We're bidding on a regional fire service tender for its drone school: 1,000 kits a year of a bare frame for a 5 inch FPV quadcopter. Trainees build it, fly it and crash it, so spares matter as much as the frame. The award goes largely on price. I want parts and work at about €40 a kit, and as few kinds of spare as possible. A broken arm has to be changed at the field with one hex key, with the boards left in place.

The school already owns everything that goes on it. That means motors with M3 holes on 16 or 19 mm circles, giving 15 N each on 5 inch propellers, and controller boards on 30.5 or 20 mm squares (M3, stack about 15 mm tall). There is a video sender on a 20 mm square with M2 screws in dampers, an aerial socket with a 1/4-36 thread, and a T-shaped receiver aerial. The flight camera is 19 or 20 mm wide, 19 mm high and deep, about 10 g, held by M2 side screws, and must tilt 0 to 45°. A 250 g battery gets strapped on, plus an action camera of up to 160 g on the usual M5 two-lug hinge. Ready to fly it's about 750 g, and the loads must hold at full thrust.

The bare frame should weigh no more than 180 g and fit the school's case pocket: 240 wide, 215 long, 60 mm high. It lives outdoors, 0 to 35 °C, often in wet grass. A 1 m drop, fully loaded, onto turf should cost one cheap spare at most.

---

## What full thrust and a fall ask for

Four motors at 15 N give 60 N on 0.75 kg, or 80 N per kilogram. The battery therefore pulls with 0.25 × 80 = 20 N and the action camera with 0.16 × 80 = 12.8 N. A 1 m drop brings 0.75 × 9.81 × 1 = 7.4 J to whatever lands first. Nothing in the frame is driven. The movements to design for are the arm change and the cameras' tilt.

## Where the propellers go

A 5 inch disc is 127 mm across. I set the motors 180 apart across and 135 along, a 225 diagonal. Front and rear discs then pass with 135 − 127 = 8 mm between them, and each disc stays 26.5 mm from the centre line.

## Layout and sheet

| Choice | Option | Result |
|---|---|---|
| Motor pattern | Square, same 225 diagonal | Discs come within 16 mm of the centre line, where the nose posts already reach 15.5. Rejected |
| | **Wide, 180 × 135** | 26.5 mm. Chosen |
| Bottom | One-piece cross with arms | Needs a 213 × 162 blank of thick sheet; one broken arm scraps it all. Rejected |
| | Loose arms between two full-length plates | The camera needs the 28 mm bay on top of both plates, so the frame grows 8 mm to 59.7, against a limit of 60. Rejected |
| | **Loose arms between two short plates that overlap** | Nose bay 28 high, board bay 20, frame 51.7. Chosen |
| Sheet | Woven carbon, 50 GPa | Arm bends 0.3 mm, but the sheet costs several times as much. Rejected on price |
| | **Phenolic laminate, about 8 GPa** | Arm bends 1.8 mm. It is strong enough for thrust and cheap to break. Chosen |

The price aim decides the sheet. Phenolic also doesn't conduct, so it doesn't screen the aerials. I keep the thicknesses that suit carbon, so a stiff set can be cut to the same outlines if a user pays for it.

## The arm and its grip

Each arm is 5.5 thick, 9.8 wide at the neck and 15.5 wide at the outer screw, where the 3.2 hole leaves 12.3. The highest bending stress is there: 15 × 82 / (12.3 × 5.5² / 6) = 20 MPa, low for a laminate that takes around 100.

The plates' edges hold the arm about 77 mm from the motor. With a mean width of 11.7, the tip rises 15 × 77³ / (3 × 8,000 × 162) = 1.8 mm.

Two M3 screws hold each arm. The outer one is 82 from the motor and the inner one 19.6 further in, so thrust loads the root with 15 × 82 / 19.6 = 63 N. A screw set at 0.5 N m clamps with about 0.5 / (0.2 × 0.003) = 830 N.

The four roots butt against each other, and a cross-shaped key is pressed in between them. It takes up their play, so a sideways blow passes into the neighbouring roots as well as the screws. Nut seats in both faces let one arm shape serve all corners, two of them turned over.

## Tying nose to tail

The lower plate runs to the nose and the upper plate to the tail, both 2.5 thick. Eight posts and a 2 mm top plate join them. The front posts are 28 long and the rear ones 20; the difference is one arm and the upper plate.

The battery bends the top plate between posts 60.75 apart. With about 25 mm of width left beside the windows, that gives (20 × 60.75 / 4) / (25 × 2² / 6) = 18 MPa.

## Boards and cameras

Countersinks on both board squares lie in the underside of the upper plate. The arms cover the screw heads, and 3 mm holes below let a hex key hold them. The 20 mm screws stand 17.5 above the deck.

Two camera plates stand in slots with 0.5 mm of sideways travel each, so they close on cameras 20 or 19 wide. A 19 × 19 camera swings on a radius of 13.4 about a pivot 14 from both plates.

That swing takes the camera's corners between the nose posts. Posts 20 apart would leave a 20 wide camera no clearance, so they stand 2 × (13 − 2.5) = 21 apart, which gives it 0.5 a side. Beside their holes the lower and top plates keep 16.4 − 13 − 1.6 = 1.8 mm.

## What hits the ground

Guards wrap the motor pads, a bumper wraps the nose, and the action camera sits on a soft mount. All are TPU, as a stiff plastic would crack. A kit holds about 30 g of soft parts. Printed at some 10 g an hour, that is 3,000 machine hours a year, so I mould them. Moulding asks for draft on the deep walls and a simple parting line.

## Pieces and processes

| Pieces (count) | Material | Process and what it asks |
|---|---|---|
| Arm (4), key, lower, upper and top plate, camera plate (2) | Phenolic laminate | Routed from sheet; rounded inside corners, relief at tabs and slots |
| Standoffs (4 long, 4 short), load washer (4), bumper collar (2) | Aluminium 7075-T6 | Turned, black anodised |
| Arm guard (4), nose bumper, camera mount, antenna holder | TPU | Injection moulded |
| Battery pad | Rubber, 2 mm | Die cut from self-adhesive strip |

Bought parts are four press nuts in the upper plate, four flush press nuts in the arms, and 28 M3 screws, all with 2 mm hex sockets. The fourteen M3x8 ones have a nylon locking patch.

## Cables and aerials

Motor leads run along the arms, and slots of 4.4 × 1.8 take cable ties. The video sender has its own square behind the boards. A holder slides over the tail posts. It carries the aerial socket on a sloping face and the receiver aerial in a two-pronged fork.

## Assembly and arm change

1. Press the nuts into the upper plate and screw on the short posts.
2. Fit each arm with its nut and guard, screw the arms to the lower plate, and press in the key.
3. Lay the upper plate on its back, drop in the board screws, and close the sandwich with washers and outer screws.
4. Add the long posts, with the bumper and its collars under the front pair, and turn the frame upright.
5. Stand the camera plates in, slide on the antenna holder, then fit the top plate, camera mount and pad.

To change an arm, lay the frame on its back, ease the neighbours' outer screws half a turn, take out the arm's two screws and pull it straight out. The boards stay bolted to the upper plate.

## Check against the brief

- **Case pocket 240 × 215 × 60:** met, at 217 × 192 × 52 over guards, bumper, fork and mount.
- **180 g:** 160 g estimated; to be weighed.
- **15 N a motor:** met for strength in the arm, at 20 MPa, or 60 at most at the hole's edge, against about 100. The lower plate, which four roots bend with 63 N each, sees 2 × 63 × 17.9 / (42 × 2.5² / 6) = 52 MPa in its middle. At its holes' edges that could rise threefold, to 156, which is too much. The peaks there are to be worked out, and the plate thickened if need be, before it is tested.
- **Battery and action camera at full thrust:** 20 N puts 18 MPa in the top plate, against about 100, which is met. The mount's hinge takes the M5 screw and both lugs; its sway under 12.8 N is to be tested.
- **Motors, boards, video sender, aerials:** met, save perhaps for the receiver aerial; both motor circles and both board squares are there, with 20 mm of height for a 15 mm stack. Whether the receiver aerial fits the fork's 4.2 mm eyes is to be checked; if not, the eyes must be resized.
- **Flight camera, 0 to 45°:** met for both widths, as a 20 wide one has 0.5 mm a side between the nose posts. The fit is to be tested.
- **Arm change, one key, boards in place:** met for the frame's own screws. The motor must still be moved across, so its screws must take the same 2 mm key, which the school has to confirm.
- **Few spares:** one arm shape and one guard serve all corners, but the kit has 22 kinds of piece; which can be merged is to be worked out. The arm's nut must be drawn in from the side that will face up, so an arm with its nut fitted suits only two of the corners. Unless a screw can draw it in at the field, arms must be stocked in two kinds. The camera mount's patched screws are the same kind as the other M3x8 ones, but their grip wears each time they are refitted.
- **1 m drop:** open. Struck at the motor, an arm reaches 100 MPa at 75 N and 9 mm of bend, having taken 75 × 0.009 / 2 = 0.34 J of the 7.4. Expect it to break, and perhaps the lower plate too, which one arm could bend with up to 5 × 52 / 2 = 130 MPa. What the other pieces then take is to be worked out, and may call for tougher arms and a thicker lower plate, before the drop is tested.
- **Wet grass, 0 to 35 °C:** to be tested; the laminate's cut edges are unsealed and can take up water. They need sealing, and the steel screws and nuts a rustproof finish.
- **€40:** not costed; that must be done, moulds included, before the bid. Phenolic sheet, one arm shape and moulded soft parts serve it.

Weak spots that stay open:

- The arms are soft. With 42 g of motor and propeller they ring near 70 Hz, which the motors pass at 4,200 rpm. Flight tests must show that the controller copes; otherwise the arms go to carbon.
- The guard's floor is open under all four heads of the motor's screws, so they bear on the arm. With 0.8 mm of soft floor under a head, an M3x8 would reach only 8 − 5.5 − 0.8 = 1.7 mm into the motor and could work loose in flight; on the arm it reaches 2.5 mm. No screw holds the guard, and whether it stays on by its grip is to be tested; if not, its rim must be tighter.
- The four front top screws bear on the soft mount, so they can only be set snug. Vibration could back them out and drop the camera, so they have a nylon locking patch. If they still back out on test, the mount needs metal sleeves. The ten other M3x8 screws have it too, so that no plain one gets into the mount by mistake.

The motors' screws are neither in the kit nor in the model that follows. Their length must suit the depth of the motors' threads, which the school has still to give: too short a screw could work loose, and too long a one could reach the windings. This holds up the release, for safety.

design.py (build123d, millimetres) builds the pieces and their assembly, and ends with product, the parts list, where each made piece names the folder of its shop programs. Its other words: bodies: what moves as one, the first standing still; joins: how the copies of a body hold; joints: a tree, each at 0 in the pose drawn; order: each copy with the way it comes from, and how far; show: about six seconds of the product at work; hosted: borne by the machine named in part_of; part_of: the larger machine; carries: the load of its use; yearly: how many are made in a year; spec: the ratings, loads, sizes and flows of such a product; tools: tool points with their payload.

FILE: design.py
import functools
import math

from build123d import *


# +x is the craft's right, +y its nose. An outline is a list of corners (x, y, radius); a symmetric one lists its right half.

# The kit has no motors, boards or cables: the buyer fits them to the standard faces named below.

# ---- Sheets and levels
CARBON_SHEET = "T700 carbon and epoxy sheet, 3K woven faces, plies at 0, 45 and 90 deg"  # what the sections are sized for: 50 GPa or more
ARM_T, PLATE_T, TOP_T, CAMERA_PLATE_T, PAD_T = 5.5, 2.5, 2, 2, 2
WASHER_T = 2.5  # the frame stands on its load washers and its bumper
SHORT_POST = 20
LONG_POST = SHORT_POST + ARM_T + PLATE_T
Z_LOWER = WASHER_T
Z_ARM = Z_LOWER + PLATE_T
Z_UPPER = Z_ARM + ARM_T
Z_DECK = Z_UPPER + PLATE_T
Z_TOP = Z_DECK + SHORT_POST
Z_PAD = Z_TOP + TOP_T

# ---- Fasteners
M3, M3_PITCH, M3_TAP_DRILL, M3_CLEAR, M2_CLEAR = 3, 0.5, 2.5, 3.2, 2.2
M3_KEY, KEY_DEPTH, DRILL_POINT = 2, 1.1, 118  # hex sockets; the tap drill's angle
BUTTON_D, BUTTON_H = 5.7, 1.65  # ISO 7380 M3
SUNK_D = 6.72  # ISO 10642 M3, 90 degrees
POST_SCREW, INNER_SCREW, BUMPER_SCREW, OUTER_SCREW, STACK_SCREW = 8, 6, 10, 14, 20  # lengths
NUT_D, NUT_H, NUT_CHAMFER, NUT_SHANK_D, NUT_SHANK_H = 5.5, 1.5, 0.25, 4.2, 1.5  # M3 broaching nut; its knurled shank is drawn at the size of its hole
FLUSH_HEAD_H, FLUSH_SHANK_H = 0.5, 4.5  # M3 flush press nut of the same diameters, one in each arm
NUT_SEAT_D, NUT_SEAT_DEPTH = 5.8, 0.7  # for its head, in both faces of an arm, so that one arm serves all four corners
WASHER_D, WASHER_CHAMFER, WASHER_SINK = 9.5, 0.3, 0.5  # the sunk head brings the outer screw's tip flush with its nut
COLLAR_D, COLLAR_FLANGE_T = 6.5, 1.1  # a bumper collar is a load washer stepped down to this

# ---- Posts
POST_D, POST_CHAMFER = 5, 0.2
POST_THREAD, POST_DRILL, POST_MOUTH = 7.5, 9, 3.3  # at each end
POST_DRILL_TIP = POST_DRILL + M3_TAP_DRILL / 2 / math.tan(math.radians(DRILL_POINT / 2))
# The nose posts leave 21 between them, for the corners of a 20 wide flight camera as it tilts.
NOSE_POST, FRONT_POST, MID_POST, TAIL_POST = (13, 71.5), (12.5, 31), (15.25, -29.75), (16, -76.5)

# ---- Standard squares
STACK_SQUARE, MINI_SQUARE = 30.5, 20  # flight controller and speed controller, M3
VIDEO_Y, DAMPER_D = -52.5, 3.4  # video unit: a 20 square, for M2 screws in dampers
STACK_KEY_HOLE = 3  # through arms and lower plate: a hex key holds a stack screw on either square from below

# ---- Arm, about its motor: x runs out along it, +y is the side toward the nose on the front right arm
MOTOR = (90, 67.5)
ARM_ANGLE = 34.5
OUTER_HOLE = 82  # from the motor
INNER_HOLE = (4.5, 12.5)  # from the middle of the frame; off the arm's centre line, clear of the 20 square
MOTOR_CIRCLES, MOTOR_BORE = (16, 19), 7.5  # 16 and 19 motor patterns, M3
TIP_HOLE_D, TIP_HOLE_AT = 5, 12
MOTOR_PAD = [(23.5, 0, 6.3), (7.7, 10.9, 5), (0.3, 9.8, 14), (-6.8, 12.6, 4.5), (-21, 4.7, 24)]
SHANK_END_SIDE = [(-76, 6.6, 60)]  # the edge that faces nose or tail
SHANK_FLANK = [(-68, -6.1, 30), (-80, -9, 5)]  # the edge that faces the other arm of its side
ROOT_END, ROOT_KNEE, ROOT_SIDE = 15, (19, 10), 14  # where the root butts against its two neighbours
KEY_SPAN, KEY_W = 16, 4  # the cross-shaped room that the four roots leave
KEY_GRIP, KEY_LEAD_IN = 0.03, 0.4  # each flank of the key is this much over that room, and wedges a root
KEY_R, KEY_CLEAR_R = 1.2, 1.6  # inside corners, which the cutter leaves round, and the outside ones that clear them

# ---- Lower plate
LOWER_OUTLINE = [(0, 80.5, 20), (16.4, 76, 5), (16.4, 46, 40), (20.5, 30.5, 6), (26, 27, 4), (29.5, 18, 4), (15.5, 9, 6),
                 (15.5, -9, 6), (29.5, -18, 4), (24.5, -28.5, 4), (0, -15, 10)]
LOWER_WINDOWS = [[(0, 71, 1.5), (7.5, 56, 1.5), (0, 50, 1.5)], [(0, 45, 1.5), (7.5, 38, 1.5), (0, 24, 1.5)]]
LOWER_TIE, LOWER_TIE_D = (13.3, 57.5), 2  # beside each camera plate

# ---- Upper plate
UPPER_OUTLINE = [(0, 19, 8), (10, 21.5, 8), (20.5, 29.5, 3), (29.3, 20.5, 3), (21.9, 7, 20), (21.9, -7, 20), (29.8, -21, 3),
                 (17.3, -39.5, 45), (16.7, -67.5, 8), (20.3, -71.5, 4), (20.3, -80.8, 4.2), (5, -80.8, 2), (0, -76, 2)]
UPPER_MID_WINDOWS = [[(0, -23, 1.2), (6.5, -29.5, 1.2), (0, -37, 1.2)], [(0, -50.5, 1.2), (8, -68.5, 1.2), (0, -70, 6)]]
UPPER_SIDE_WINDOW = [(3.5, -40.5, 1.2), (12.3, -49.5, 1.2), (12.3, -60, 1.2), (3.5, -47.5, 1.2)]
TIE_L, TIE_W = 4.4, 1.8  # slots for cable ties
UPPER_TIES = [(20.3, 9, 70), (8, -75, 0)]  # x, y, angle

# ---- Top plate and battery pad, which share their windows
WINDOW_R = 0.8
WINDOWS = [[(3.9, 28.2), (12.8, 20.5), (6.3, 10.5), (3.9, 11.5)],
           [(11.4, 8.2), (12.3, -2), (15.1, -16), (11.4, -20.7), (5.9, -14.5), (4.2, 0)],
           [(10.2, -34.5), (10.2, -61.5), (8.5, -63.8), (4.7, -59), (4.1, -47)]]
DIAMOND = [(0, -17.7), (6.2, -25), (0, -38.3)]
TOP_OUTLINE = [(0, 61, 9), (7.5, 63.5, 6), (9, 75, 3.2), (16.4, 75, 3.4), (16.4, 29, 4), (19, 25, 5), (21.2, 15, 6), (20, 1, 30),
               (23.4, -16.5, 3), (19.3, -23, 8), (19.5, -32, 6), (16.3, -37.5, 8), (16.3, -66.5, 3), (19.4, -70, 5), (19.6, -80.4, 4),
               (10.3, -80.4, 4), (0, -68, 3.5)]
TOP_NOSE_WINDOW = [(0, 32, 1.5), (10.5, 47, 1.5), (0, 47, 0)]  # under the camera mount
TOP_TIES = [(9.7, -73, -55)]
TOP_TAIL_TIE = -66.8
PAD_OUTLINE = [(0, 37.3, 3), (7.5, 31.6, 2), (9.8, 27.1, 3), (18, 25.4, 3), (20.8, 15, 6), (19.5, 1, 30), (22.9, -16.5, 2),
               (18.8, -22.3, 5), (18, -26.2, 1), (10.5, -26.7, 2.5), (10.5, -32.3, 3), (15.9, -38.5, 3), (15.9, -66.7, 1),
               (11.8, -66.7, 2), (9.5, -68.8, 2), (5.5, -68.8, 3), (2.7, -65.6, 3), (0, -65.6, 0)]

# ---- Camera plates: x of the outline is the craft's y, and its y the height over the lower plate
CAMERA_GAP, NARROW_CAMERA = 20, 19  # flight cameras, M2 side screws; the slots let the plates close on the narrow one
CAMERA_PLATE_SPAN, CAMERA_PLATE_R = (34.2, 68.6), 0.5
CAMERA_PINCH = 0.05  # the shoulders are this much higher than the posts, so that the top plate clamps them
TABS, TAB_L, TAB_PLAY, TAB_SHORT = (39.5, 63), 5, 0.05, 0.2  # a tab's play in its slot, and how far it ends short of the far face
RELIEF_D = 1.6  # T-bone reliefs for the cutter, which leave the tabs' flanks and the slots' ends whole
SLOT_LEAD_IN = 0.3  # under the top plate, which takes four tabs at once
CAMERA_PIVOT = (62, LONG_POST / 2)
TILT_R, TILT = 5, (0, 45)  # the lower arc takes a lock screw through the camera's whole tilt
UPPER_ARC = (62, 92)  # degrees up from the nose
LIFT_SLOT_AT, LIFT_SLOT_L = 58, 11.5
CAMERA_WINDOW = [(45.5, 12.5, 1.2), (41.5, 17.5, 1.2), (36.5, 17.5, 1.2), (36.5, 6, 1.2), (40.5, 6, 1.2)]

DRAFT = 0.6
SHUT_OFF = 3  # the draft of a hollow at whose mouth the mould's halves close on each other

# ---- Arm guard
GUARD_WALL, GUARD_FLOOR = 2, 2
GUARD_RIM_END, GUARD_END, GUARD_END_R = -9.8, -14.5, 3  # the rim ramps down to the floor between these
GUARD_GRIP = 0.25  # each side of the rim is stretched this much by the motor pad
HEAD_ROOM = 6  # slots through the floor for the motor screws' heads, which all bear on the arm
PEG_GRIP, PEG_H = 0.3, 2  # a peg, this much over size, plugs the foot of the arm's tip hole
LEAD_IN = 0.4  # at the mouths of the guards, the sleeves and the nut's pocket, and on the pegs

# ---- Nose bumper
BUMPER_OUTLINE = [(0, 85, 20), (15.7, 80.5, 8), (20.1, 72.5, 8), (18, 65.5, 10), (14, 61, 2), (8.5, 61, 2), (6, 74, 3), (0, 74, 0)]
BUMPER_RIM_END, BUMPER_RAMP, BUMPER_PLAY = 70, 2, 0.2
BUMPER_SQUEEZE = 0.15  # of the floor, under each collar's flange

# ---- Action camera mount: three fingers for a GoPro-type M5 hinge
MOUNT_T, MOUNT_CHAMFER = 2, 0.5
MOUNT_OUTLINE = [(0, 62, 9), (7, 64, 5), (9, 75.2, 3.3), (16.5, 75.2, 3.5), (16.5, 27.5, 3.4), (9, 27.5, 3.3), (8.7, 35.3, 3.5), (0, 38.3, 10)]
FINGER_W, FINGER_GAP, OUTER_FINGER_W = 3, 3.3, 5  # at the hinge
HINGE_Y, HINGE_Z, HINGE_BORE, FINGER_R, GAP_R = 51, 10, 5.2, 6.7, 7.8
PLINTH_L, PLINTH_H, PLINTH_LEDGE, PLINTH_BLEND, FINGER_LEAN = 19.4, 5, 0.8, 2, 18
SILL_H = 1.3  # ties the fingers' feet at both ends; over it the camera tilts 40 degrees and more
M5_NUT_AF, M5_NUT_GRIP, M5_NUT_DEPTH = 8, 0.4, 3.4  # ISO 4032 M5; the pocket is this much under its flats and keeps it

# ---- Antenna holder
SLEEVE_D, SLEEVE_BORE, HOLDER_H = 8.6, 5.3, 19.8  # at the foot; the bore narrows to the post's size at the top
HOLDER_FRONT, HOLDER_WALL = -78, 2
HOLDER_BACK = -88
FOOT_WALL = 1.5  # the back wall thickens from this to its full size under the socket
HOLDER_PLAN = [(10.5, HOLDER_BACK, 2.5), (13.9, HOLDER_FRONT, 0)]
HOLDER_WEB = [(TAIL_POST[0], -80.3, 0), (TAIL_POST[0], HOLDER_FRONT, 0)]  # runs on into each sleeve
HOLDER_ROOM = [(9.6, HOLDER_BACK + FOOT_WALL, 1.2), (11.1, HOLDER_FRONT + 1, 0)]  # for the socket's nut and lead, open to the front
FACE_TOP, FACE_ANGLE, FACE_BLEND = -81, 50, 0.7  # where the sloping face begins, its fall, and the radius of its rim
SOCKET_DOWN, SOCKET_D, SOCKET_SCREWS, SOCKET_SCREW_D = 5.4, 6.6, 12, 2.4  # SMA bulkhead, 1/4-36, with a two-hole M2 flange
SOCKET_WALL = 1.6  # under the flange; so thin that the mould's two halves form the holes between them
FLANGE_L, FLANGE_W, FLANGE_R, FLANGE_DEPTH = 17.6, 7.2, 2.2, 0.6
FLANGE_BEVEL = FACE_ANGLE + 2  # the recess's walls lean so far that it leaves the mould upward
CABLE_NOTCH_W, CABLE_NOTCH_H, CABLE_NOTCH_R = 6.4, 2.6, 1.5  # the receiver antenna's lead passes here
PRONG_X, PRONG_W, PRONG_T, PRONG_BLEND = 11.6, 5.2, 3.8, 2.5
PRONG_END, PRONG_H, PRONG_CHAMFER = -107.4, 7.6, 2
PRONG = [(-80, 0, 0), (PRONG_END + PRONG_CHAMFER, 0, 0), (PRONG_END, PRONG_CHAMFER, 0), (PRONG_END, 5.2, 1), (-104.8, PRONG_H, 1),
         (-98.6, PRONG_H, 1), (-95, PRONG_T, 1.5), (-80, 5.6, 0)]
EYE, EYE_D = (-101.5, PRONG_H / 2), 4.2  # T-shaped receiver antenna


def both(half):
    """The whole of an outline that is symmetric about x = 0."""
    whole = half + [(-x, *rest) for x, *rest in reversed(half) if x]
    return [corner for corner in whole if corner[0] or corner[2:] != (0,)]


def pair(*points):
    """Each point and its mirror image across x = 0."""
    return [(side * x, y) for x, y in points for side in (1, -1)]


def square(size, y=0):
    return pair((size / 2, y + size / 2), (size / 2, y - size / 2))


def outline(corners, radius=0):
    """A sketch of straights and corner radii; radius is for corners that give none."""
    with BuildSketch(mode=Mode.PRIVATE) as sketch:
        with BuildLine():
            FilletPolyline([c[:2] for c in corners], radius=[c[2] if len(c) > 2 else radius for c in corners], close=True)
        make_face()
    face = sketch.face()
    return face if face.normal_at().Z > 0 else -face


def flipped(corners):
    return [(-x, *rest) for x, *rest in corners]


def on_arm(x, y):
    """A point of the frame's front right quarter, as its arm sees it."""
    point = Vector(x - MOTOR[0], y - MOTOR[1]).rotate(Axis.Z, -ARM_ANGLE)
    return point.X, point.Y


def along_arm(distance):
    """The point of the frame that lies so far in from the front right motor."""
    return MOTOR[0] - distance * math.cos(math.radians(ARM_ANGLE)), MOTOR[1] - distance * math.sin(math.radians(ARM_ANGLE))


def quartered(x, y):
    return [(x, y), (-x, y), (-x, -y), (x, -y)]


OUTER_SCREWS, INNER_SCREWS = quartered(*along_arm(OUTER_HOLE)), quartered(*INNER_HOLE)
CAMERA_PLATE_X = (CAMERA_GAP + CAMERA_PLATE_T) / 2
STACK_HOLES = square(STACK_SQUARE) + square(MINI_SQUARE)
FINGERS_W = FINGER_W + 2 * (FINGER_GAP + OUTER_FINGER_W)
SOCKET_FACE = Plane(Location((0, FACE_TOP, HOLDER_H), (FACE_ANGLE, 0, 0)) * Location((0, -SOCKET_DOWN)))
SOCKET_SEAT = SOCKET_FACE.offset(-FLANGE_DEPTH)
SOCKET_HOLES = [(0, SOCKET_D), (-SOCKET_SCREWS / 2, SOCKET_SCREW_D), (SOCKET_SCREWS / 2, SOCKET_SCREW_D)]
STANDING = (Align.CENTER, Align.CENTER, Align.MIN)


@functools.cache
def arm_outline():
    flank, tip = KEY_W / 2, KEY_SPAN / 2
    root = [(0, ROOT_END, 1), (0, tip, 0.5), (flank, tip, KEY_R), (flank, flank, KEY_CLEAR_R), (tip, flank, KEY_R), (tip, 0, 0.5),
            (ROOT_SIDE, 0, 1), (ROOT_SIDE, ROOT_KNEE[1] / 2, 4), (*ROOT_KNEE, 6)]
    far_side = [(x, -y, r) for x, y, r in MOTOR_PAD[:0:-1]]
    return outline(MOTOR_PAD + SHANK_END_SIDE + [(*on_arm(x, y), r) for x, y, r in root] + SHANK_FLANK[::-1] + far_side)


def motor_holes(slot_width):
    """The motor's bore and its four slots."""
    small, large = MOTOR_CIRCLES
    with BuildSketch(mode=Mode.PRIVATE) as sketch:
        Circle(MOTOR_BORE / 2)
        with PolarLocations((small + large) / 4, 4, start_angle=45):
            SlotCenterToCenter((large - small) / 2, slot_width)
    return sketch.sketch


def tab_slots():
    """Four slots for the camera plates' tabs: a wide camera sets the plates against their outer walls, a narrow one against the inner."""
    travel = (CAMERA_GAP - NARROW_CAMERA) / 2
    width, length = CAMERA_PLATE_T + travel + TAB_PLAY, TAB_L + TAB_PLAY
    with BuildSketch(mode=Mode.PRIVATE) as sketch:
        with Locations(pair(*[(CAMERA_PLATE_X - travel / 2, y) for y in TABS])):
            Rectangle(width, length)
            with GridLocations(0, length - RELIEF_D, 1, 2):
                SlotCenterToCenter(width, RELIEF_D)
    return sketch.sketch


def tie_slots(slots):
    with BuildSketch(mode=Mode.PRIVATE) as sketch:
        with Locations([Location((side * x, y), side * angle) for x, y, angle in slots for side in (1, -1)]):
            SlotOverall(TIE_L, TIE_W)
    return sketch.sketch


def battery_windows():
    with BuildSketch(mode=Mode.PRIVATE) as sketch:
        add(outline(both(DIAMOND), WINDOW_R))
        for window in WINDOWS:
            add([outline(window, WINDOW_R), outline(flipped(window), WINDOW_R)])
    return sketch.sketch


def underside(points):
    """Places on the face z = 0, for holes that are drilled from below."""
    return [Location((x, y, 0), (180, 0, 0)) for x, y in points]


def make_arm():
    """Lies so at the front right and rear left, and is turned over for the other two corners."""
    with BuildPart() as arm:
        with BuildSketch():
            add(arm_outline())
            add(motor_holes(M3_CLEAR), mode=Mode.SUBTRACT)
        extrude(amount=ARM_T)
        with Locations((TIP_HOLE_AT, 0, ARM_T)):
            Hole(TIP_HOLE_D / 2)
        with Locations((-OUTER_HOLE, 0, ARM_T)):
            Hole(M3_CLEAR / 2)
        with Locations([(*on_arm(size / 2, size / 2), ARM_T) for size in (STACK_SQUARE, MINI_SQUARE)]):
            Hole(STACK_KEY_HOLE / 2)
        with Locations(Location((*on_arm(*INNER_HOLE), ARM_T)), *underside([on_arm(*INNER_HOLE)])):
            CounterBoreHole(NUT_SHANK_D / 2, NUT_SEAT_D / 2, NUT_SEAT_DEPTH)
    return arm.part


def make_key():
    """The cross that is pressed in between the four roots."""
    flank, tip = KEY_W / 2 + KEY_GRIP, KEY_SPAN / 2
    quarter = [(flank, tip, KEY_CLEAR_R), (flank, flank, KEY_R), (tip, flank, KEY_CLEAR_R)]
    with BuildPart() as key:
        with BuildSketch():
            add(outline(both(quarter + [(x, -y, r) for x, y, r in reversed(quarter)])))
        extrude(amount=ARM_T)
        chamfer(key.edges().group_by(Axis.Z)[0], KEY_LEAD_IN)
    return key.part


def make_lower_plate():
    with BuildPart() as plate:
        with BuildSketch():
            add(outline(both(LOWER_OUTLINE)))
            add([outline(both(window)) for window in LOWER_WINDOWS], mode=Mode.SUBTRACT)
            add(tab_slots(), mode=Mode.SUBTRACT)
        extrude(amount=PLATE_T)
        with Locations(OUTER_SCREWS + INNER_SCREWS + pair(NOSE_POST, FRONT_POST)):
            Hole(M3_CLEAR / 2)
        with Locations(STACK_HOLES):
            Hole(STACK_KEY_HOLE / 2)
        with Locations(pair(LOWER_TIE)):
            Hole(LOWER_TIE_D / 2)
    return plate.part


def make_upper_plate():
    with BuildPart() as plate:
        with BuildSketch():
            add(outline(both(UPPER_OUTLINE)))
            add([outline(both(window)) for window in UPPER_MID_WINDOWS], mode=Mode.SUBTRACT)
            add([outline(UPPER_SIDE_WINDOW), outline(flipped(UPPER_SIDE_WINDOW))], mode=Mode.SUBTRACT)
            add(tie_slots(UPPER_TIES), mode=Mode.SUBTRACT)
        extrude(amount=PLATE_T)
        with Locations(OUTER_SCREWS):
            Hole(NUT_SHANK_D / 2)
        with Locations(pair(MID_POST, TAIL_POST)):
            Hole(M3_CLEAR / 2)
        with Locations(square(MINI_SQUARE, VIDEO_Y)):
            Hole(DAMPER_D / 2)
        with Locations(underside(STACK_HOLES)):  # the heads lie flush on either square, and the arms cover them
            CounterSinkHole(M3_CLEAR / 2, SUNK_D / 2, counter_sink_angle=90)
    return plate.part


def make_top_plate():
    with BuildPart() as plate:
        with BuildSketch():
            add(outline(both(TOP_OUTLINE)))
            add(battery_windows(), mode=Mode.SUBTRACT)
            add(outline(both(TOP_NOSE_WINDOW)), mode=Mode.SUBTRACT)
            add(tie_slots(TOP_TIES), mode=Mode.SUBTRACT)
            with Locations((0, TOP_TAIL_TIE)):
                SlotOverall(TIE_L, TIE_W, mode=Mode.SUBTRACT)
        extrude(amount=TOP_T)
        extrude(tab_slots(), amount=TOP_T, mode=Mode.SUBTRACT)
        chamfer(plate.edges(Select.LAST).group_by(Axis.Z)[0], SLOT_LEAD_IN)
        with Locations(pair(NOSE_POST, FRONT_POST, MID_POST, TAIL_POST)):
            Hole(M3_CLEAR / 2)
    return plate.part


def make_camera_plate():
    (rear, front), height = CAMERA_PLATE_SPAN, LONG_POST + CAMERA_PINCH
    with BuildPart() as plate:
        with BuildSketch():
            with Locations(((rear + front) / 2, height / 2)):
                RectangleRounded(front - rear, height, CAMERA_PLATE_R)
            for shoulder, sheet in ((0, PLATE_T), (height, TOP_T)):
                with Locations([(y, shoulder) for y in TABS]):
                    RectangleRounded(TAB_L, 2 * (sheet - TAB_SHORT), CAMERA_PLATE_R)
                    with GridLocations(TAB_L + RELIEF_D, 0, 2, 1):
                        Circle(RELIEF_D / 2, mode=Mode.SUBTRACT)
            add(outline(CAMERA_WINDOW), mode=Mode.SUBTRACT)
            with Locations((LIFT_SLOT_AT, CAMERA_PIVOT[1])):
                SlotOverall(LIFT_SLOT_L, M2_CLEAR, rotation=90, mode=Mode.SUBTRACT)
            for start, end in (UPPER_ARC, [angle - 90 for angle in TILT]):
                with BuildLine(mode=Mode.PRIVATE) as tilt:
                    CenterArc(CAMERA_PIVOT, TILT_R, start, end - start)
                SlotArc(tilt.edge(), M2_CLEAR, mode=Mode.SUBTRACT)
        extrude(amount=CAMERA_PLATE_T)
        with Locations(CAMERA_PIVOT):
            Hole(M2_CLEAR / 2)
    return plate.part


def make_battery_pad():
    with BuildPart() as pad:
        with BuildSketch():
            add(outline(both(PAD_OUTLINE)))
            add(battery_windows(), mode=Mode.SUBTRACT)
        extrude(amount=PAD_T)
    return pad.part


def standoff(length):
    with BuildPart() as post:
        Cylinder(POST_D / 2, length, align=STANDING)
        chamfer(post.edges().filter_by(GeomType.CIRCLE), POST_CHAMFER)
        for end, way in ((0, 1), (length, -1)):
            with BuildSketch(Plane.XZ):
                bore = [(0, 0), (POST_MOUTH / 2, 0), (M3 / 2, (POST_MOUTH - M3) / 2), (M3 / 2, POST_THREAD), (M3_TAP_DRILL / 2, POST_THREAD),
                        (M3_TAP_DRILL / 2, POST_DRILL), (0, POST_DRILL_TIP)]
                Polygon([(r, end + way * depth) for r, depth in bore], align=None)
            revolve(axis=Axis.Z, mode=Mode.SUBTRACT)
    return post.part


def make_long_standoff():
    return standoff(LONG_POST)


def make_short_standoff():
    return standoff(SHORT_POST)


def make_load_washer():
    """Spreads an outer arm screw's load over the lower plate."""
    with BuildPart() as washer:
        Cylinder(WASHER_D / 2, WASHER_T, align=STANDING)
        chamfer(washer.edges().sort_by(Axis.Z)[0], WASHER_CHAMFER)
        with Locations(underside([(0, 0)])):
            CounterSinkHole(M3_CLEAR / 2, SUNK_D / 2 + WASHER_SINK, counter_sink_angle=90)
    return washer.part


def make_bumper_collar():
    """Takes a nose post's screw through the bumper's floor to the lower plate; its flange holds the bumper."""
    with BuildPart() as collar:
        Cylinder(WASHER_D / 2, COLLAR_FLANGE_T, align=STANDING)
        Cylinder(COLLAR_D / 2, WASHER_T, align=STANDING)
        chamfer(collar.edges().sort_by(Axis.Z)[-1], WASHER_CHAMFER)
        with Locations(underside([(0, 0)])):
            CounterSinkHole(M3_CLEAR / 2, SUNK_D / 2, counter_sink_angle=90)
    return collar.part


def motor_pad():
    """The arm's tip, closed off at its neck."""
    x, y, _ = MOTOR_PAD[-1]
    return outline(MOTOR_PAD[:-1] + [(x, y, 0), (x, -y, 0)] + [(x, -y, r) for x, y, r in MOTOR_PAD[-2:0:-1]])


def guard_body():
    """The guard's outside, before its pocket and ramps are cut."""
    with BuildPart() as body:
        with BuildSketch(Plane.XY.offset(GUARD_FLOOR + ARM_T)) as plan:
            add(motor_pad())
            offset(amount=GUARD_WALL)
            split(bisect_by=Plane.YZ.offset(GUARD_END), keep=Keep.TOP)
            fillet(plan.vertices().group_by(Axis.X)[0], GUARD_END_R)
        extrude(amount=GUARD_FLOOR + ARM_T, dir=(0, 0, -1), taper=DRAFT)
    return body.part


def make_arm_guard():
    """About the motor's axis, like the arm."""
    height, slope = GUARD_FLOOR + ARM_T, math.tan(math.radians(DRAFT))
    with BuildPart() as guard:
        add(guard_body())
        with BuildSketch(Plane.XY.offset(GUARD_FLOOR)):
            add(motor_pad())
            offset(amount=-GUARD_GRIP)
        extrude(amount=ARM_T, taper=-DRAFT, mode=Mode.SUBTRACT)
        with BuildSketch(Plane.XY.offset(height - LEAD_IN)):
            add(motor_pad())
            offset(amount=(ARM_T - LEAD_IN) * slope - GUARD_GRIP)
        extrude(amount=LEAD_IN, taper=-45, mode=Mode.SUBTRACT)
        with BuildSketch(Plane.XZ):
            Polygon((GUARD_END, GUARD_FLOOR), (GUARD_RIM_END, height), (GUARD_END, height), align=None)
        extrude(amount=MOTOR_CIRCLES[1], both=True, mode=Mode.SUBTRACT)
        with BuildSketch():
            add(motor_holes(HEAD_ROOM))
        extrude(amount=GUARD_FLOOR, mode=Mode.SUBTRACT)
        with Locations((TIP_HOLE_AT, 0, GUARD_FLOOR)):
            Cylinder((TIP_HOLE_D + PEG_GRIP) / 2, PEG_H, align=STANDING)
        chamfer(guard.edges(Select.LAST).sort_by(Axis.Z)[-1], LEAD_IN)
    return guard.part


def make_nose_bumper():
    """A skid under the lower plate's nose, with a rim round its edge."""
    height, rear = Z_LOWER + PLATE_T, min(y for _, y, _ in BUMPER_OUTLINE)
    with BuildPart() as bumper:
        with BuildSketch():
            add(outline(both(BUMPER_OUTLINE)))
        extrude(amount=height)
        with BuildSketch(Plane.XY.offset(Z_LOWER)):
            add(outline(both(LOWER_OUTLINE)))
            offset(amount=BUMPER_PLAY)
        extrude(amount=PLATE_T, mode=Mode.SUBTRACT)
        with BuildSketch(Plane.YZ):
            Polygon((rear, Z_LOWER), (BUMPER_RIM_END - BUMPER_RAMP, Z_LOWER), (BUMPER_RIM_END, height), (rear, height), align=None)
        extrude(amount=2 * NOSE_POST[0], both=True, mode=Mode.SUBTRACT)
        with Locations(underside(pair(NOSE_POST))):  # for the collars
            CounterBoreHole((COLLAR_D + BUMPER_PLAY) / 2, (WASHER_D + BUMPER_PLAY) / 2, COLLAR_FLANGE_T - BUMPER_SQUEEZE)
    return bumper.part


def hinge_pin(reach=0):
    """The room of the M5 screw and its nut; reach draws it out to the left."""
    left, pocket = -FINGERS_W / 2, (M5_NUT_AF - M5_NUT_GRIP) / 2
    with BuildPart(mode=Mode.PRIVATE) as pin:
        with BuildSketch(Plane.YZ.offset(left)):
            with Locations((HINGE_Y, HINGE_Z)):
                Circle(HINGE_BORE / 2)
        extrude(amount=FINGERS_W + PLINTH_LEDGE)
        for start, apothem, length, taper in ((M5_NUT_DEPTH, pocket, M5_NUT_DEPTH, 0), (LEAD_IN, pocket, LEAD_IN, -45),
                                              (0, pocket + LEAD_IN, PLINTH_LEDGE + reach, 0)):  # pocket, lead-in and mouth
            with BuildSketch(Plane.YZ.offset(left + start)):
                with Locations((HINGE_Y, HINGE_Z)):
                    RegularPolygon(apothem, 6, major_radius=False)
            extrude(amount=length, dir=(-1, 0, 0), taper=taper)
    return pin.part


def make_camera_mount():
    slope, height = math.tan(math.radians(DRAFT)), HINGE_Z + FINGER_R
    with BuildPart() as mount:
        with BuildSketch():
            add(outline(both(MOUNT_OUTLINE)))
        extrude(amount=MOUNT_T)
        chamfer(mount.edges().group_by(Axis.Z)[-1], MOUNT_CHAMFER)
        with BuildSketch(Plane.XY.offset(MOUNT_T)):
            with Locations((0, HINGE_Y)):
                Rectangle(FINGERS_W + 2 * PLINTH_LEDGE, PLINTH_L)
        extrude(amount=PLINTH_H - MOUNT_T)
        fillet(mount.edges(Select.LAST).group_by(Axis.Z)[0], PLINTH_BLEND)
        with BuildPart():  # the three fingers, as one block
            with BuildSketch(Plane.XY.offset(PLINTH_H)):
                with Locations((0, HINGE_Y)):
                    Rectangle(FINGERS_W + 2 * (HINGE_Z - PLINTH_H) * slope, 2 * PLINTH_L)
            extrude(amount=height, taper=DRAFT)
            with BuildSketch(Plane.YZ):
                with BuildLine():
                    foot = [(HINGE_Y + side * PLINTH_L / 2, PLINTH_H) for side in (1, -1)]
                    lean = math.radians(FINGER_LEAN)
                    shoulder = [(HINGE_Y + side * FINGER_R * math.cos(lean), HINGE_Z + FINGER_R * math.sin(lean)) for side in (1, -1)]
                    Polyline(shoulder[0], *foot, shoulder[1])
                    ThreePointArc(shoulder[1], (HINGE_Y, height), shoulder[0])
                make_face()
            extrude(amount=FINGERS_W, both=True, mode=Mode.INTERSECT)
        with BuildPart(mode=Mode.SUBTRACT):  # the two gaps, round between the sills
            with BuildSketch():
                with Locations(pair(((FINGER_W + FINGER_GAP) / 2, HINGE_Y))):
                    Rectangle(FINGER_GAP - 2 * HINGE_Z * slope, 2 * PLINTH_L)
            extrude(amount=2 * HINGE_Z, taper=-DRAFT)
            with BuildSketch(Plane.YZ):
                with Locations((HINGE_Y, HINGE_Z)):
                    Circle(GAP_R)
                with Locations((HINGE_Y, PLINTH_H + SILL_H)):
                    Rectangle(PLINTH_L, height, align=(Align.CENTER, Align.MIN))
            extrude(amount=FINGERS_W, both=True, mode=Mode.INTERSECT)
        add(hinge_pin(), mode=Mode.SUBTRACT)
        with Locations(pair(NOSE_POST, FRONT_POST)):
            Hole(M3_CLEAR / 2)
    return mount.part


def holder_room():
    """The holder's hollow, with the notch for the receiver antenna's lead."""
    with BuildPart(mode=Mode.PRIVATE) as room:
        with BuildSketch():
            add(outline(both(HOLDER_ROOM)))
        extrude(amount=HOLDER_H - HOLDER_WALL, taper=SHUT_OFF)
        split(bisect_by=SOCKET_SEAT.offset(-SOCKET_WALL), keep=Keep.BOTTOM)
        with BuildSketch(Plane.XZ.offset(-HOLDER_FRONT)):
            RectangleRounded(CABLE_NOTCH_W, 2 * CABLE_NOTCH_H, CABLE_NOTCH_R)
            split(bisect_by=Plane.XZ, keep=Keep.BOTTOM)
        extrude(amount=HOLDER_FRONT - HOLDER_BACK)
    return room.part


def sleeve_bores():
    with BuildPart(mode=Mode.PRIVATE) as bores:
        with Locations(pair(TAIL_POST)):
            Cone(SLEEVE_BORE / 2, SLEEVE_BORE / 2 - HOLDER_H * math.tan(math.radians(DRAFT)), HOLDER_H, align=STANDING)
            Cone(SLEEVE_BORE / 2 + LEAD_IN, SLEEVE_BORE / 2 - LEAD_IN, 2 * LEAD_IN, align=STANDING)
    return bores.part


def make_antenna_holder():
    with BuildPart() as holder:
        with BuildSketch():
            add(outline(both(HOLDER_PLAN)))
        extrude(amount=HOLDER_H, taper=DRAFT)
        split(bisect_by=SOCKET_FACE, keep=Keep.BOTTOM)
        fillet(holder.faces().filter_by(SOCKET_FACE).edges(), FACE_BLEND)
        with BuildSketch():
            add(outline(both(HOLDER_WEB)))
        extrude(amount=HOLDER_H, taper=DRAFT)
        with BuildSketch():
            with Locations(pair(TAIL_POST)):
                Circle(SLEEVE_D / 2)
        extrude(amount=HOLDER_H, taper=DRAFT)
        with BuildPart():  # the fork, with a blend in the crook of each prong
            with BuildSketch():
                with Locations((0, HOLDER_FRONT)):
                    Rectangle(2 * PRONG_X + PRONG_W, 2 * abs(EYE[0] - HOLDER_FRONT), align=(Align.CENTER, Align.MAX))
                with Locations((0, HOLDER_BACK)):
                    RectangleRounded(2 * PRONG_X - PRONG_W, abs(EYE[0]), PRONG_BLEND, align=(Align.CENTER, Align.MAX), mode=Mode.SUBTRACT)
            extrude(amount=HOLDER_H, taper=DRAFT)
            with BuildSketch(Plane.YZ):
                add(outline(PRONG))
                with Locations(EYE):
                    Circle(EYE_D / 2, mode=Mode.SUBTRACT)
            extrude(amount=PRONG_X + PRONG_W, both=True, mode=Mode.INTERSECT)
        add([holder_room(), sleeve_bores()], mode=Mode.SUBTRACT)
        with BuildSketch(SOCKET_SEAT):
            RectangleRounded(FLANGE_L, FLANGE_W, FLANGE_R)
        extrude(amount=FLANGE_DEPTH, taper=-FLANGE_BEVEL, mode=Mode.SUBTRACT)
        with BuildSketch(SOCKET_SEAT):
            for x, d in SOCKET_HOLES:
                with Locations((x, 0)):
                    Circle(d / 2)
        extrude(amount=-SOCKET_WALL, mode=Mode.SUBTRACT)
    return holder.part


def press_nut(head, shank):
    with BuildPart() as nut:
        Cylinder(NUT_D / 2, head, align=STANDING)
        chamfer(nut.edges().sort_by(Axis.Z)[-1], NUT_CHAMFER)
        Cylinder(NUT_SHANK_D / 2, shank, align=(Align.CENTER, Align.CENTER, Align.MAX))
        chamfer(nut.edges().sort_by(Axis.Z)[0], NUT_CHAMFER)
        Hole(M3 / 2)
    return nut.part


def make_press_nut():
    return press_nut(NUT_H, NUT_SHANK_H)


def make_flush_nut():
    return press_nut(FLUSH_HEAD_H, FLUSH_SHANK_H)


def button_screw(length):
    rim, crown, tip = 0.25, 1.2, 0.35
    with BuildPart() as screw:
        with BuildSketch(Plane.XZ):
            with BuildLine():
                Polyline((crown, BUTTON_H), (0, BUTTON_H), (0, -length), (M3 / 2 - tip, -length), (M3 / 2, tip - length),
                         (M3 / 2, 0), (BUTTON_D / 2, 0), (BUTTON_D / 2, rim))
                RadiusArc((BUTTON_D / 2, rim), (crown, BUTTON_H), -M3)
            make_face()
        revolve(axis=Axis.Z)
        with BuildSketch(Plane.XY.offset(BUTTON_H)):
            RegularPolygon(M3_KEY / 2, 6, major_radius=False)
        extrude(amount=-KEY_DEPTH, mode=Mode.SUBTRACT)
    return screw.part


def sunk_screw(length):
    tip = 0.3
    with BuildPart() as screw:
        with BuildSketch(Plane.XZ):
            Polygon((0, 0), (0, -length), (M3 / 2 - tip, -length), (M3 / 2, tip - length), (M3 / 2, (M3 - SUNK_D) / 2), (SUNK_D / 2, 0), align=None)
        revolve(axis=Axis.Z)
        with BuildSketch():
            RegularPolygon(M3_KEY / 2, 6, major_radius=False)
        extrude(amount=-KEY_DEPTH, mode=Mode.SUBTRACT)
    return screw.part


def make_button_screw():
    return button_screw(POST_SCREW)


def make_inner_arm_screw():
    return button_screw(INNER_SCREW)


def make_outer_arm_screw():
    return sunk_screw(OUTER_SCREW)


def make_bumper_screw():
    return sunk_screw(BUMPER_SCREW)


def make_stack_screw():
    return sunk_screw(STACK_SCREW)


# Arms in the order front right, front left, rear left, rear right.
MOTORS = quartered(*MOTOR)
HEADINGS = [ARM_ANGLE, 180 - ARM_ANGLE, 180 + ARM_ANGLE, -ARM_ANGLE]
LONG_POSTS, SHORT_POSTS = pair(NOSE_POST, FRONT_POST), pair(MID_POST, TAIL_POST)
UP = (180, 0, 0)  # a screw that is driven from below
ARM_LIES = 2 * [Location((0, 0, Z_ARM)), Location((0, 0, Z_UPPER), UP)]  # every other arm is turned over

if __name__ == "__main__":
    arm, guard, camera_plate, collar, flush_nut = make_arm(), make_arm_guard(), make_camera_plate(), make_bumper_collar(), make_flush_nut()
    long_post, short_post, washer, nut = make_long_standoff(), make_short_standoff(), make_load_washer(), make_press_nut()
    button, inner, outer, stack, bumper_screw = make_button_screw(), make_inner_arm_screw(), make_outer_arm_screw(), make_stack_screw(), make_bumper_screw()
    assembly = Compound(children=[
        Location((0, 0, Z_LOWER)) * make_lower_plate(),  # Lower plate-1
        Location((0, 0, Z_UPPER)) * make_upper_plate(),  # Upper plate-1
        Location((0, 0, Z_TOP)) * make_top_plate(),  # Top plate-1
        Location((0, 0, Z_ARM)) * make_key(),  # Key-1
        *[Location((*at, 0), heading) * lie * arm for at, heading, lie in zip(MOTORS, HEADINGS, ARM_LIES)],  # Arm
        *[Location((*at, Z_ARM - GUARD_FLOOR), heading) * guard for at, heading in zip(MOTORS, HEADINGS)],  # Arm guard
        *[Location(Plane.YZ.offset(side * CAMERA_PLATE_X - CAMERA_PLATE_T / 2)) * Location((0, Z_ARM - CAMERA_PINCH / 2)) * camera_plate for side in (1, -1)],  # Camera plate
        *[Location((*at, Z_ARM)) * long_post for at in LONG_POSTS],  # Long standoff
        *[Location((*at, Z_DECK)) * short_post for at in SHORT_POSTS],  # Short standoff
        Location((0, 0, 0)) * make_nose_bumper(),  # Nose bumper-1
        Location((0, 0, Z_DECK)) * make_antenna_holder(),  # Antenna holder-1
        Location((0, 0, Z_PAD)) * make_camera_mount(),  # Camera mount-1
        Location((0, 0, Z_PAD)) * make_battery_pad(),  # Battery pad-1
        *[Location((*at, 0)) * washer for at in OUTER_SCREWS],  # Load washer
        *[Location((*at, 0)) * collar for at in pair(NOSE_POST)],  # Bumper collar
        *[Location((*at, Z_DECK)) * nut for at in OUTER_SCREWS],  # Press nut
        *[Location((*at, Z_UPPER - NUT_SEAT_DEPTH)) * flush_nut for at in INNER_SCREWS],  # Flush nut
        *[Location((*at, WASHER_SINK), UP) * outer for at in OUTER_SCREWS],  # Outer arm screw
        *[Location((*at, Z_LOWER), UP) * inner for at in INNER_SCREWS],  # Inner arm screw
        *[Location((*at, Z_UPPER), UP) * stack for at in square(STACK_SQUARE)],  # Stack screw
        *[Location((*at, 0), UP) * bumper_screw for at in pair(NOSE_POST)],  # Bumper screw
        *[Location((*at, Z_PAD + MOUNT_T)) * button for at in LONG_POSTS],  # Button screw
        *[Location((*at, Z_PAD)) * button for at in SHORT_POSTS],  # Button screw
        *[Location((*at, Z_UPPER), UP) * button for at in SHORT_POSTS],  # Button screw
        *[Location((*at, Z_LOWER), UP) * button for at in pair(FRONT_POST)],  # Button screw
    ])


def copies(piece, *numbers):
    return [f"{piece}-{n}" for n in numbers]


def put(names, way, travel):
    return {"put": names, "from": way, "travel": travel}


def post(name, screw):
    """A post is held on its plate while its screw is driven."""
    return [put([name], ABOVE, 30), put([screw], BELOW, 15)]


def press_nut_piece(name, head, shank, grams):
    return {"bought": name, "material": "steel", "finish": "blackened steel", "grams": grams,
            "threads": [{"male": False, "d": M3, "pitch": M3_PITCH, "from": [0, 0, head], "to": [0, 0, -shank]}]}


ABOVE, BELOW, FOUR = [0, 0, 1], [0, 0, -1], (1, 2, 3, 4)
ARMS = copies("Arm", *FOUR)
CARBON = {"material": "phenolic laminate", "finish": "#6e6c78 plastic"}
SOFT = {"material": "TPU", "finish": "#55535f plastic"}
ANODISED = {"material": "aluminium 7075-T6", "finish": "black anodise"}

STATIONS = ["front right", "front left", "rear left", "rear right"]
BATTERY_KG, CAMERA_KG = 0.25, 0.16
THRUST, PULL_OUT = 15, 80  # newtons a motor, and the newtons a kilogram that four of them give the laden craft
ARM_PULL, OUTER_DROP, INNER_DROP = 40, 24, 9  # how far an arm and its screws are drawn out


def arm_change(k):
    """Nothing in the kit is driven. What moves is the change of an arm: its two screws come out, and it pulls out of the sandwich."""
    name, heading = STATIONS[k], math.radians(HEADINGS[k])
    screws = [{"name": f"{name} {which} screw", "type": "screw", "on": nut_in, "moves": f"{name} {which} screw", "at": [*places[k], Z_LOWER],
               "axis": ABOVE, "pitch": M3_PITCH, "range": [-360 * drop / M3_PITCH, 0], "comes_out": True, "lifted": True}
              for which, nut_in, places, drop in (("outer", "frame", OUTER_SCREWS, OUTER_DROP), ("inner", f"{name} arm", INNER_SCREWS, INNER_DROP))]
    slide = {"name": f"{name} arm", "type": "slide", "on": "frame", "moves": f"{name} arm", "at": [*OUTER_SCREWS[k], Z_ARM + ARM_T / 2],
             "axis": [math.cos(heading), math.sin(heading), 0], "range": [0, ARM_PULL], "comes_out": True, "lifted": True,
             "after": {screw["name"]: screw["range"][0] for screw in screws}, "holds_by": [ARMS[k], "Upper plate-1"]}
    return [slide, *screws]


def change_arms(*stations):
    """Opposite arms are changed together: the other two keep the plates together and the key in its place."""
    slides = [arm_change(k)[0] for k in stations]
    screws_out = {screw: turns for slide in slides for screw, turns in slide["after"].items()}
    arms_out = {slide["name"]: ARM_PULL for slide in slides}
    return [{"move": move, "seconds": 0.8} for move in (screws_out, arms_out, dict.fromkeys(arms_out, 0), dict.fromkeys(screws_out, 0))]


product = {
    "name": "Carbon fibre FPV quadcopter frame, 5 inch",
    "yearly": 1000,
    "part_of": "FPV quadcopter",
    "pieces": {
        "Arm": {"folder": "arm", **CARBON},
        "Key": {"folder": "key", **CARBON},
        "Lower plate": {"folder": "lower_plate", **CARBON},
        "Upper plate": {"folder": "upper_plate", **CARBON},
        "Top plate": {"folder": "top_plate", **CARBON},
        "Camera plate": {"folder": "camera_plate", **CARBON},
        "Long standoff": {"folder": "long_standoff", **ANODISED},
        "Short standoff": {"folder": "short_standoff", **ANODISED},
        "Load washer": {"folder": "load_washer", **ANODISED},
        "Bumper collar": {"folder": "bumper_collar", **ANODISED},
        "Arm guard": {"folder": "arm_guard", **SOFT},
        "Nose bumper": {"folder": "nose_bumper", **SOFT},
        "Camera mount": {"folder": "camera_mount", **SOFT},
        "Antenna holder": {"folder": "antenna_holder", **SOFT},
        "Battery pad": {"folder": "battery_pad", "material": "rubber", "finish": "#62606c rubber"},
        "Press nut": press_nut_piece("knurled broaching press nut M3", NUT_H, NUT_SHANK_H, 0.3),
        "Flush nut": press_nut_piece("knurled flush press nut M3 x 5, thin head", FLUSH_HEAD_H, FLUSH_SHANK_H, 0.3),
        "Button screw": {"bought": f"ISO7380 M3x{POST_SCREW}, nylon locking patch", "finish": "steel"},
        "Inner arm screw": {"bought": f"ISO7380 M3x{INNER_SCREW}"},
        "Outer arm screw": {"bought": f"ISO10642 M3x{OUTER_SCREW}"},
        "Bumper screw": {"bought": f"ISO10642 M3x{BUMPER_SCREW}"},
        "Stack screw": {"bought": f"ISO10642 M3x{STACK_SCREW}", "hosted": True},  # takes the craft's boards and their nuts
    },
    "tools": [{"on": "Battery pad-1", "at": [0, 0, Z_PAD + PAD_T], "payload_kg": BATTERY_KG},
              {"on": "Camera mount-1", "at": [0, HINGE_Y, Z_PAD + HINGE_Z], "payload_kg": CAMERA_KG}],
    "carries": [{"on": ["Battery pad-1"], "newtons": BATTERY_KG * PULL_OUT}, {"on": ["Camera mount-1"], "newtons": CAMERA_KG * PULL_OUT}],
    "spec": {"grams": 160,
             "size": [217, 191, 52],
             "mates": [["Upper plate-1", f"holes {STACK_SQUARE}"], ["Upper plate-1", f"holes {MINI_SQUARE}"]],
             "loads": [{"on": arm, "newtons": THRUST, "way": ABOVE, "at": [*at, Z_UPPER]} for arm, at in zip(ARMS, MOTORS)]},
    "bodies": {"frame": ["Lower plate-1"],
               **{f"{name} arm": [arm, f"Flush nut-{n}", f"Arm guard-{n}"] for n, name, arm in zip(FOUR, STATIONS, ARMS)},
               **{f"{name} outer screw": [f"Outer arm screw-{n}"] for n, name in zip(FOUR, STATIONS)},
               **{f"{name} inner screw": [f"Inner arm screw-{n}"] for n, name in zip(FOUR, STATIONS)}},
    "joints": [joint for k in range(4) for joint in arm_change(k)],
    "show": change_arms(0, 2) + change_arms(1, 3),
    "joins": [*[[f"Press nut-{n}", "Upper plate-1", "press"] for n in FOUR],
              *[[f"Flush nut-{n}", arm, "press"] for n, arm in zip(FOUR, ARMS)],
              *[[f"Arm guard-{n}", arm, "press"] for n, arm in zip(FOUR, ARMS)],  # by its rim and its peg
              ["Battery pad-1", "Top plate-1", "glue"]],  # by its own self-adhesive backing
    "order": [
        {"put": ["Upper plate-1"]},
        put(copies("Press nut", *FOUR), ABOVE, 10),
        *[step for n in FOUR for step in post(f"Short standoff-{n}", f"Button screw-{n + 8}")],
        {"group": "arms", "steps": [  # the inner screws are tightened when all four roots butt; the key is then pressed in, and stays by its grip
            {"put": ["Lower plate-1"]},
            *[step for n, arm in zip(FOUR, ARMS) for step in (
                {"group": f"arm {n}", "steps": [{"put": [arm]}, put([f"Flush nut-{n}"], ABOVE, 10), put([f"Arm guard-{n}"], BELOW, 15)]},
                put([f"@arm {n}"], ABOVE, 20),
                put([f"Inner arm screw-{n}"], BELOW, 15))],
            put(["Key-1"], ABOVE, 20)]},
        # The upper plate now lies on its back: what comes from below drops in and stays by its weight, and the stack screws hang by their heads.
        put(copies("Stack screw", *FOUR), BELOW, 25),
        put(["@arms"], BELOW, 20),
        put(copies("Load washer", *FOUR), BELOW, 10),
        put(copies("Outer arm screw", *FOUR), BELOW, 20),
        *post("Long standoff-3", "Button screw-13"),
        *post("Long standoff-4", "Button screw-14"),
        put(["Nose bumper-1"], BELOW, 15),
        put(copies("Bumper collar", 1, 2), BELOW, 10),
        *post("Long standoff-1", "Bumper screw-1"),
        *post("Long standoff-2", "Bumper screw-2"),
        # All that is in is fast, and the frame is turned upright.
        put(copies("Camera plate", 1, 2), ABOVE, 35),
        put(["Antenna holder-1"], ABOVE, 25),
        put(["Top plate-1"], ABOVE, 15),
        put(copies("Button screw", 5, 6, 7, 8), ABOVE, 15),
        put(["Camera mount-1"], ABOVE, 15),
        put(copies("Button screw", *FOUR), ABOVE, 25),
        put(["Battery pad-1"], ABOVE, 25),
    ],
}
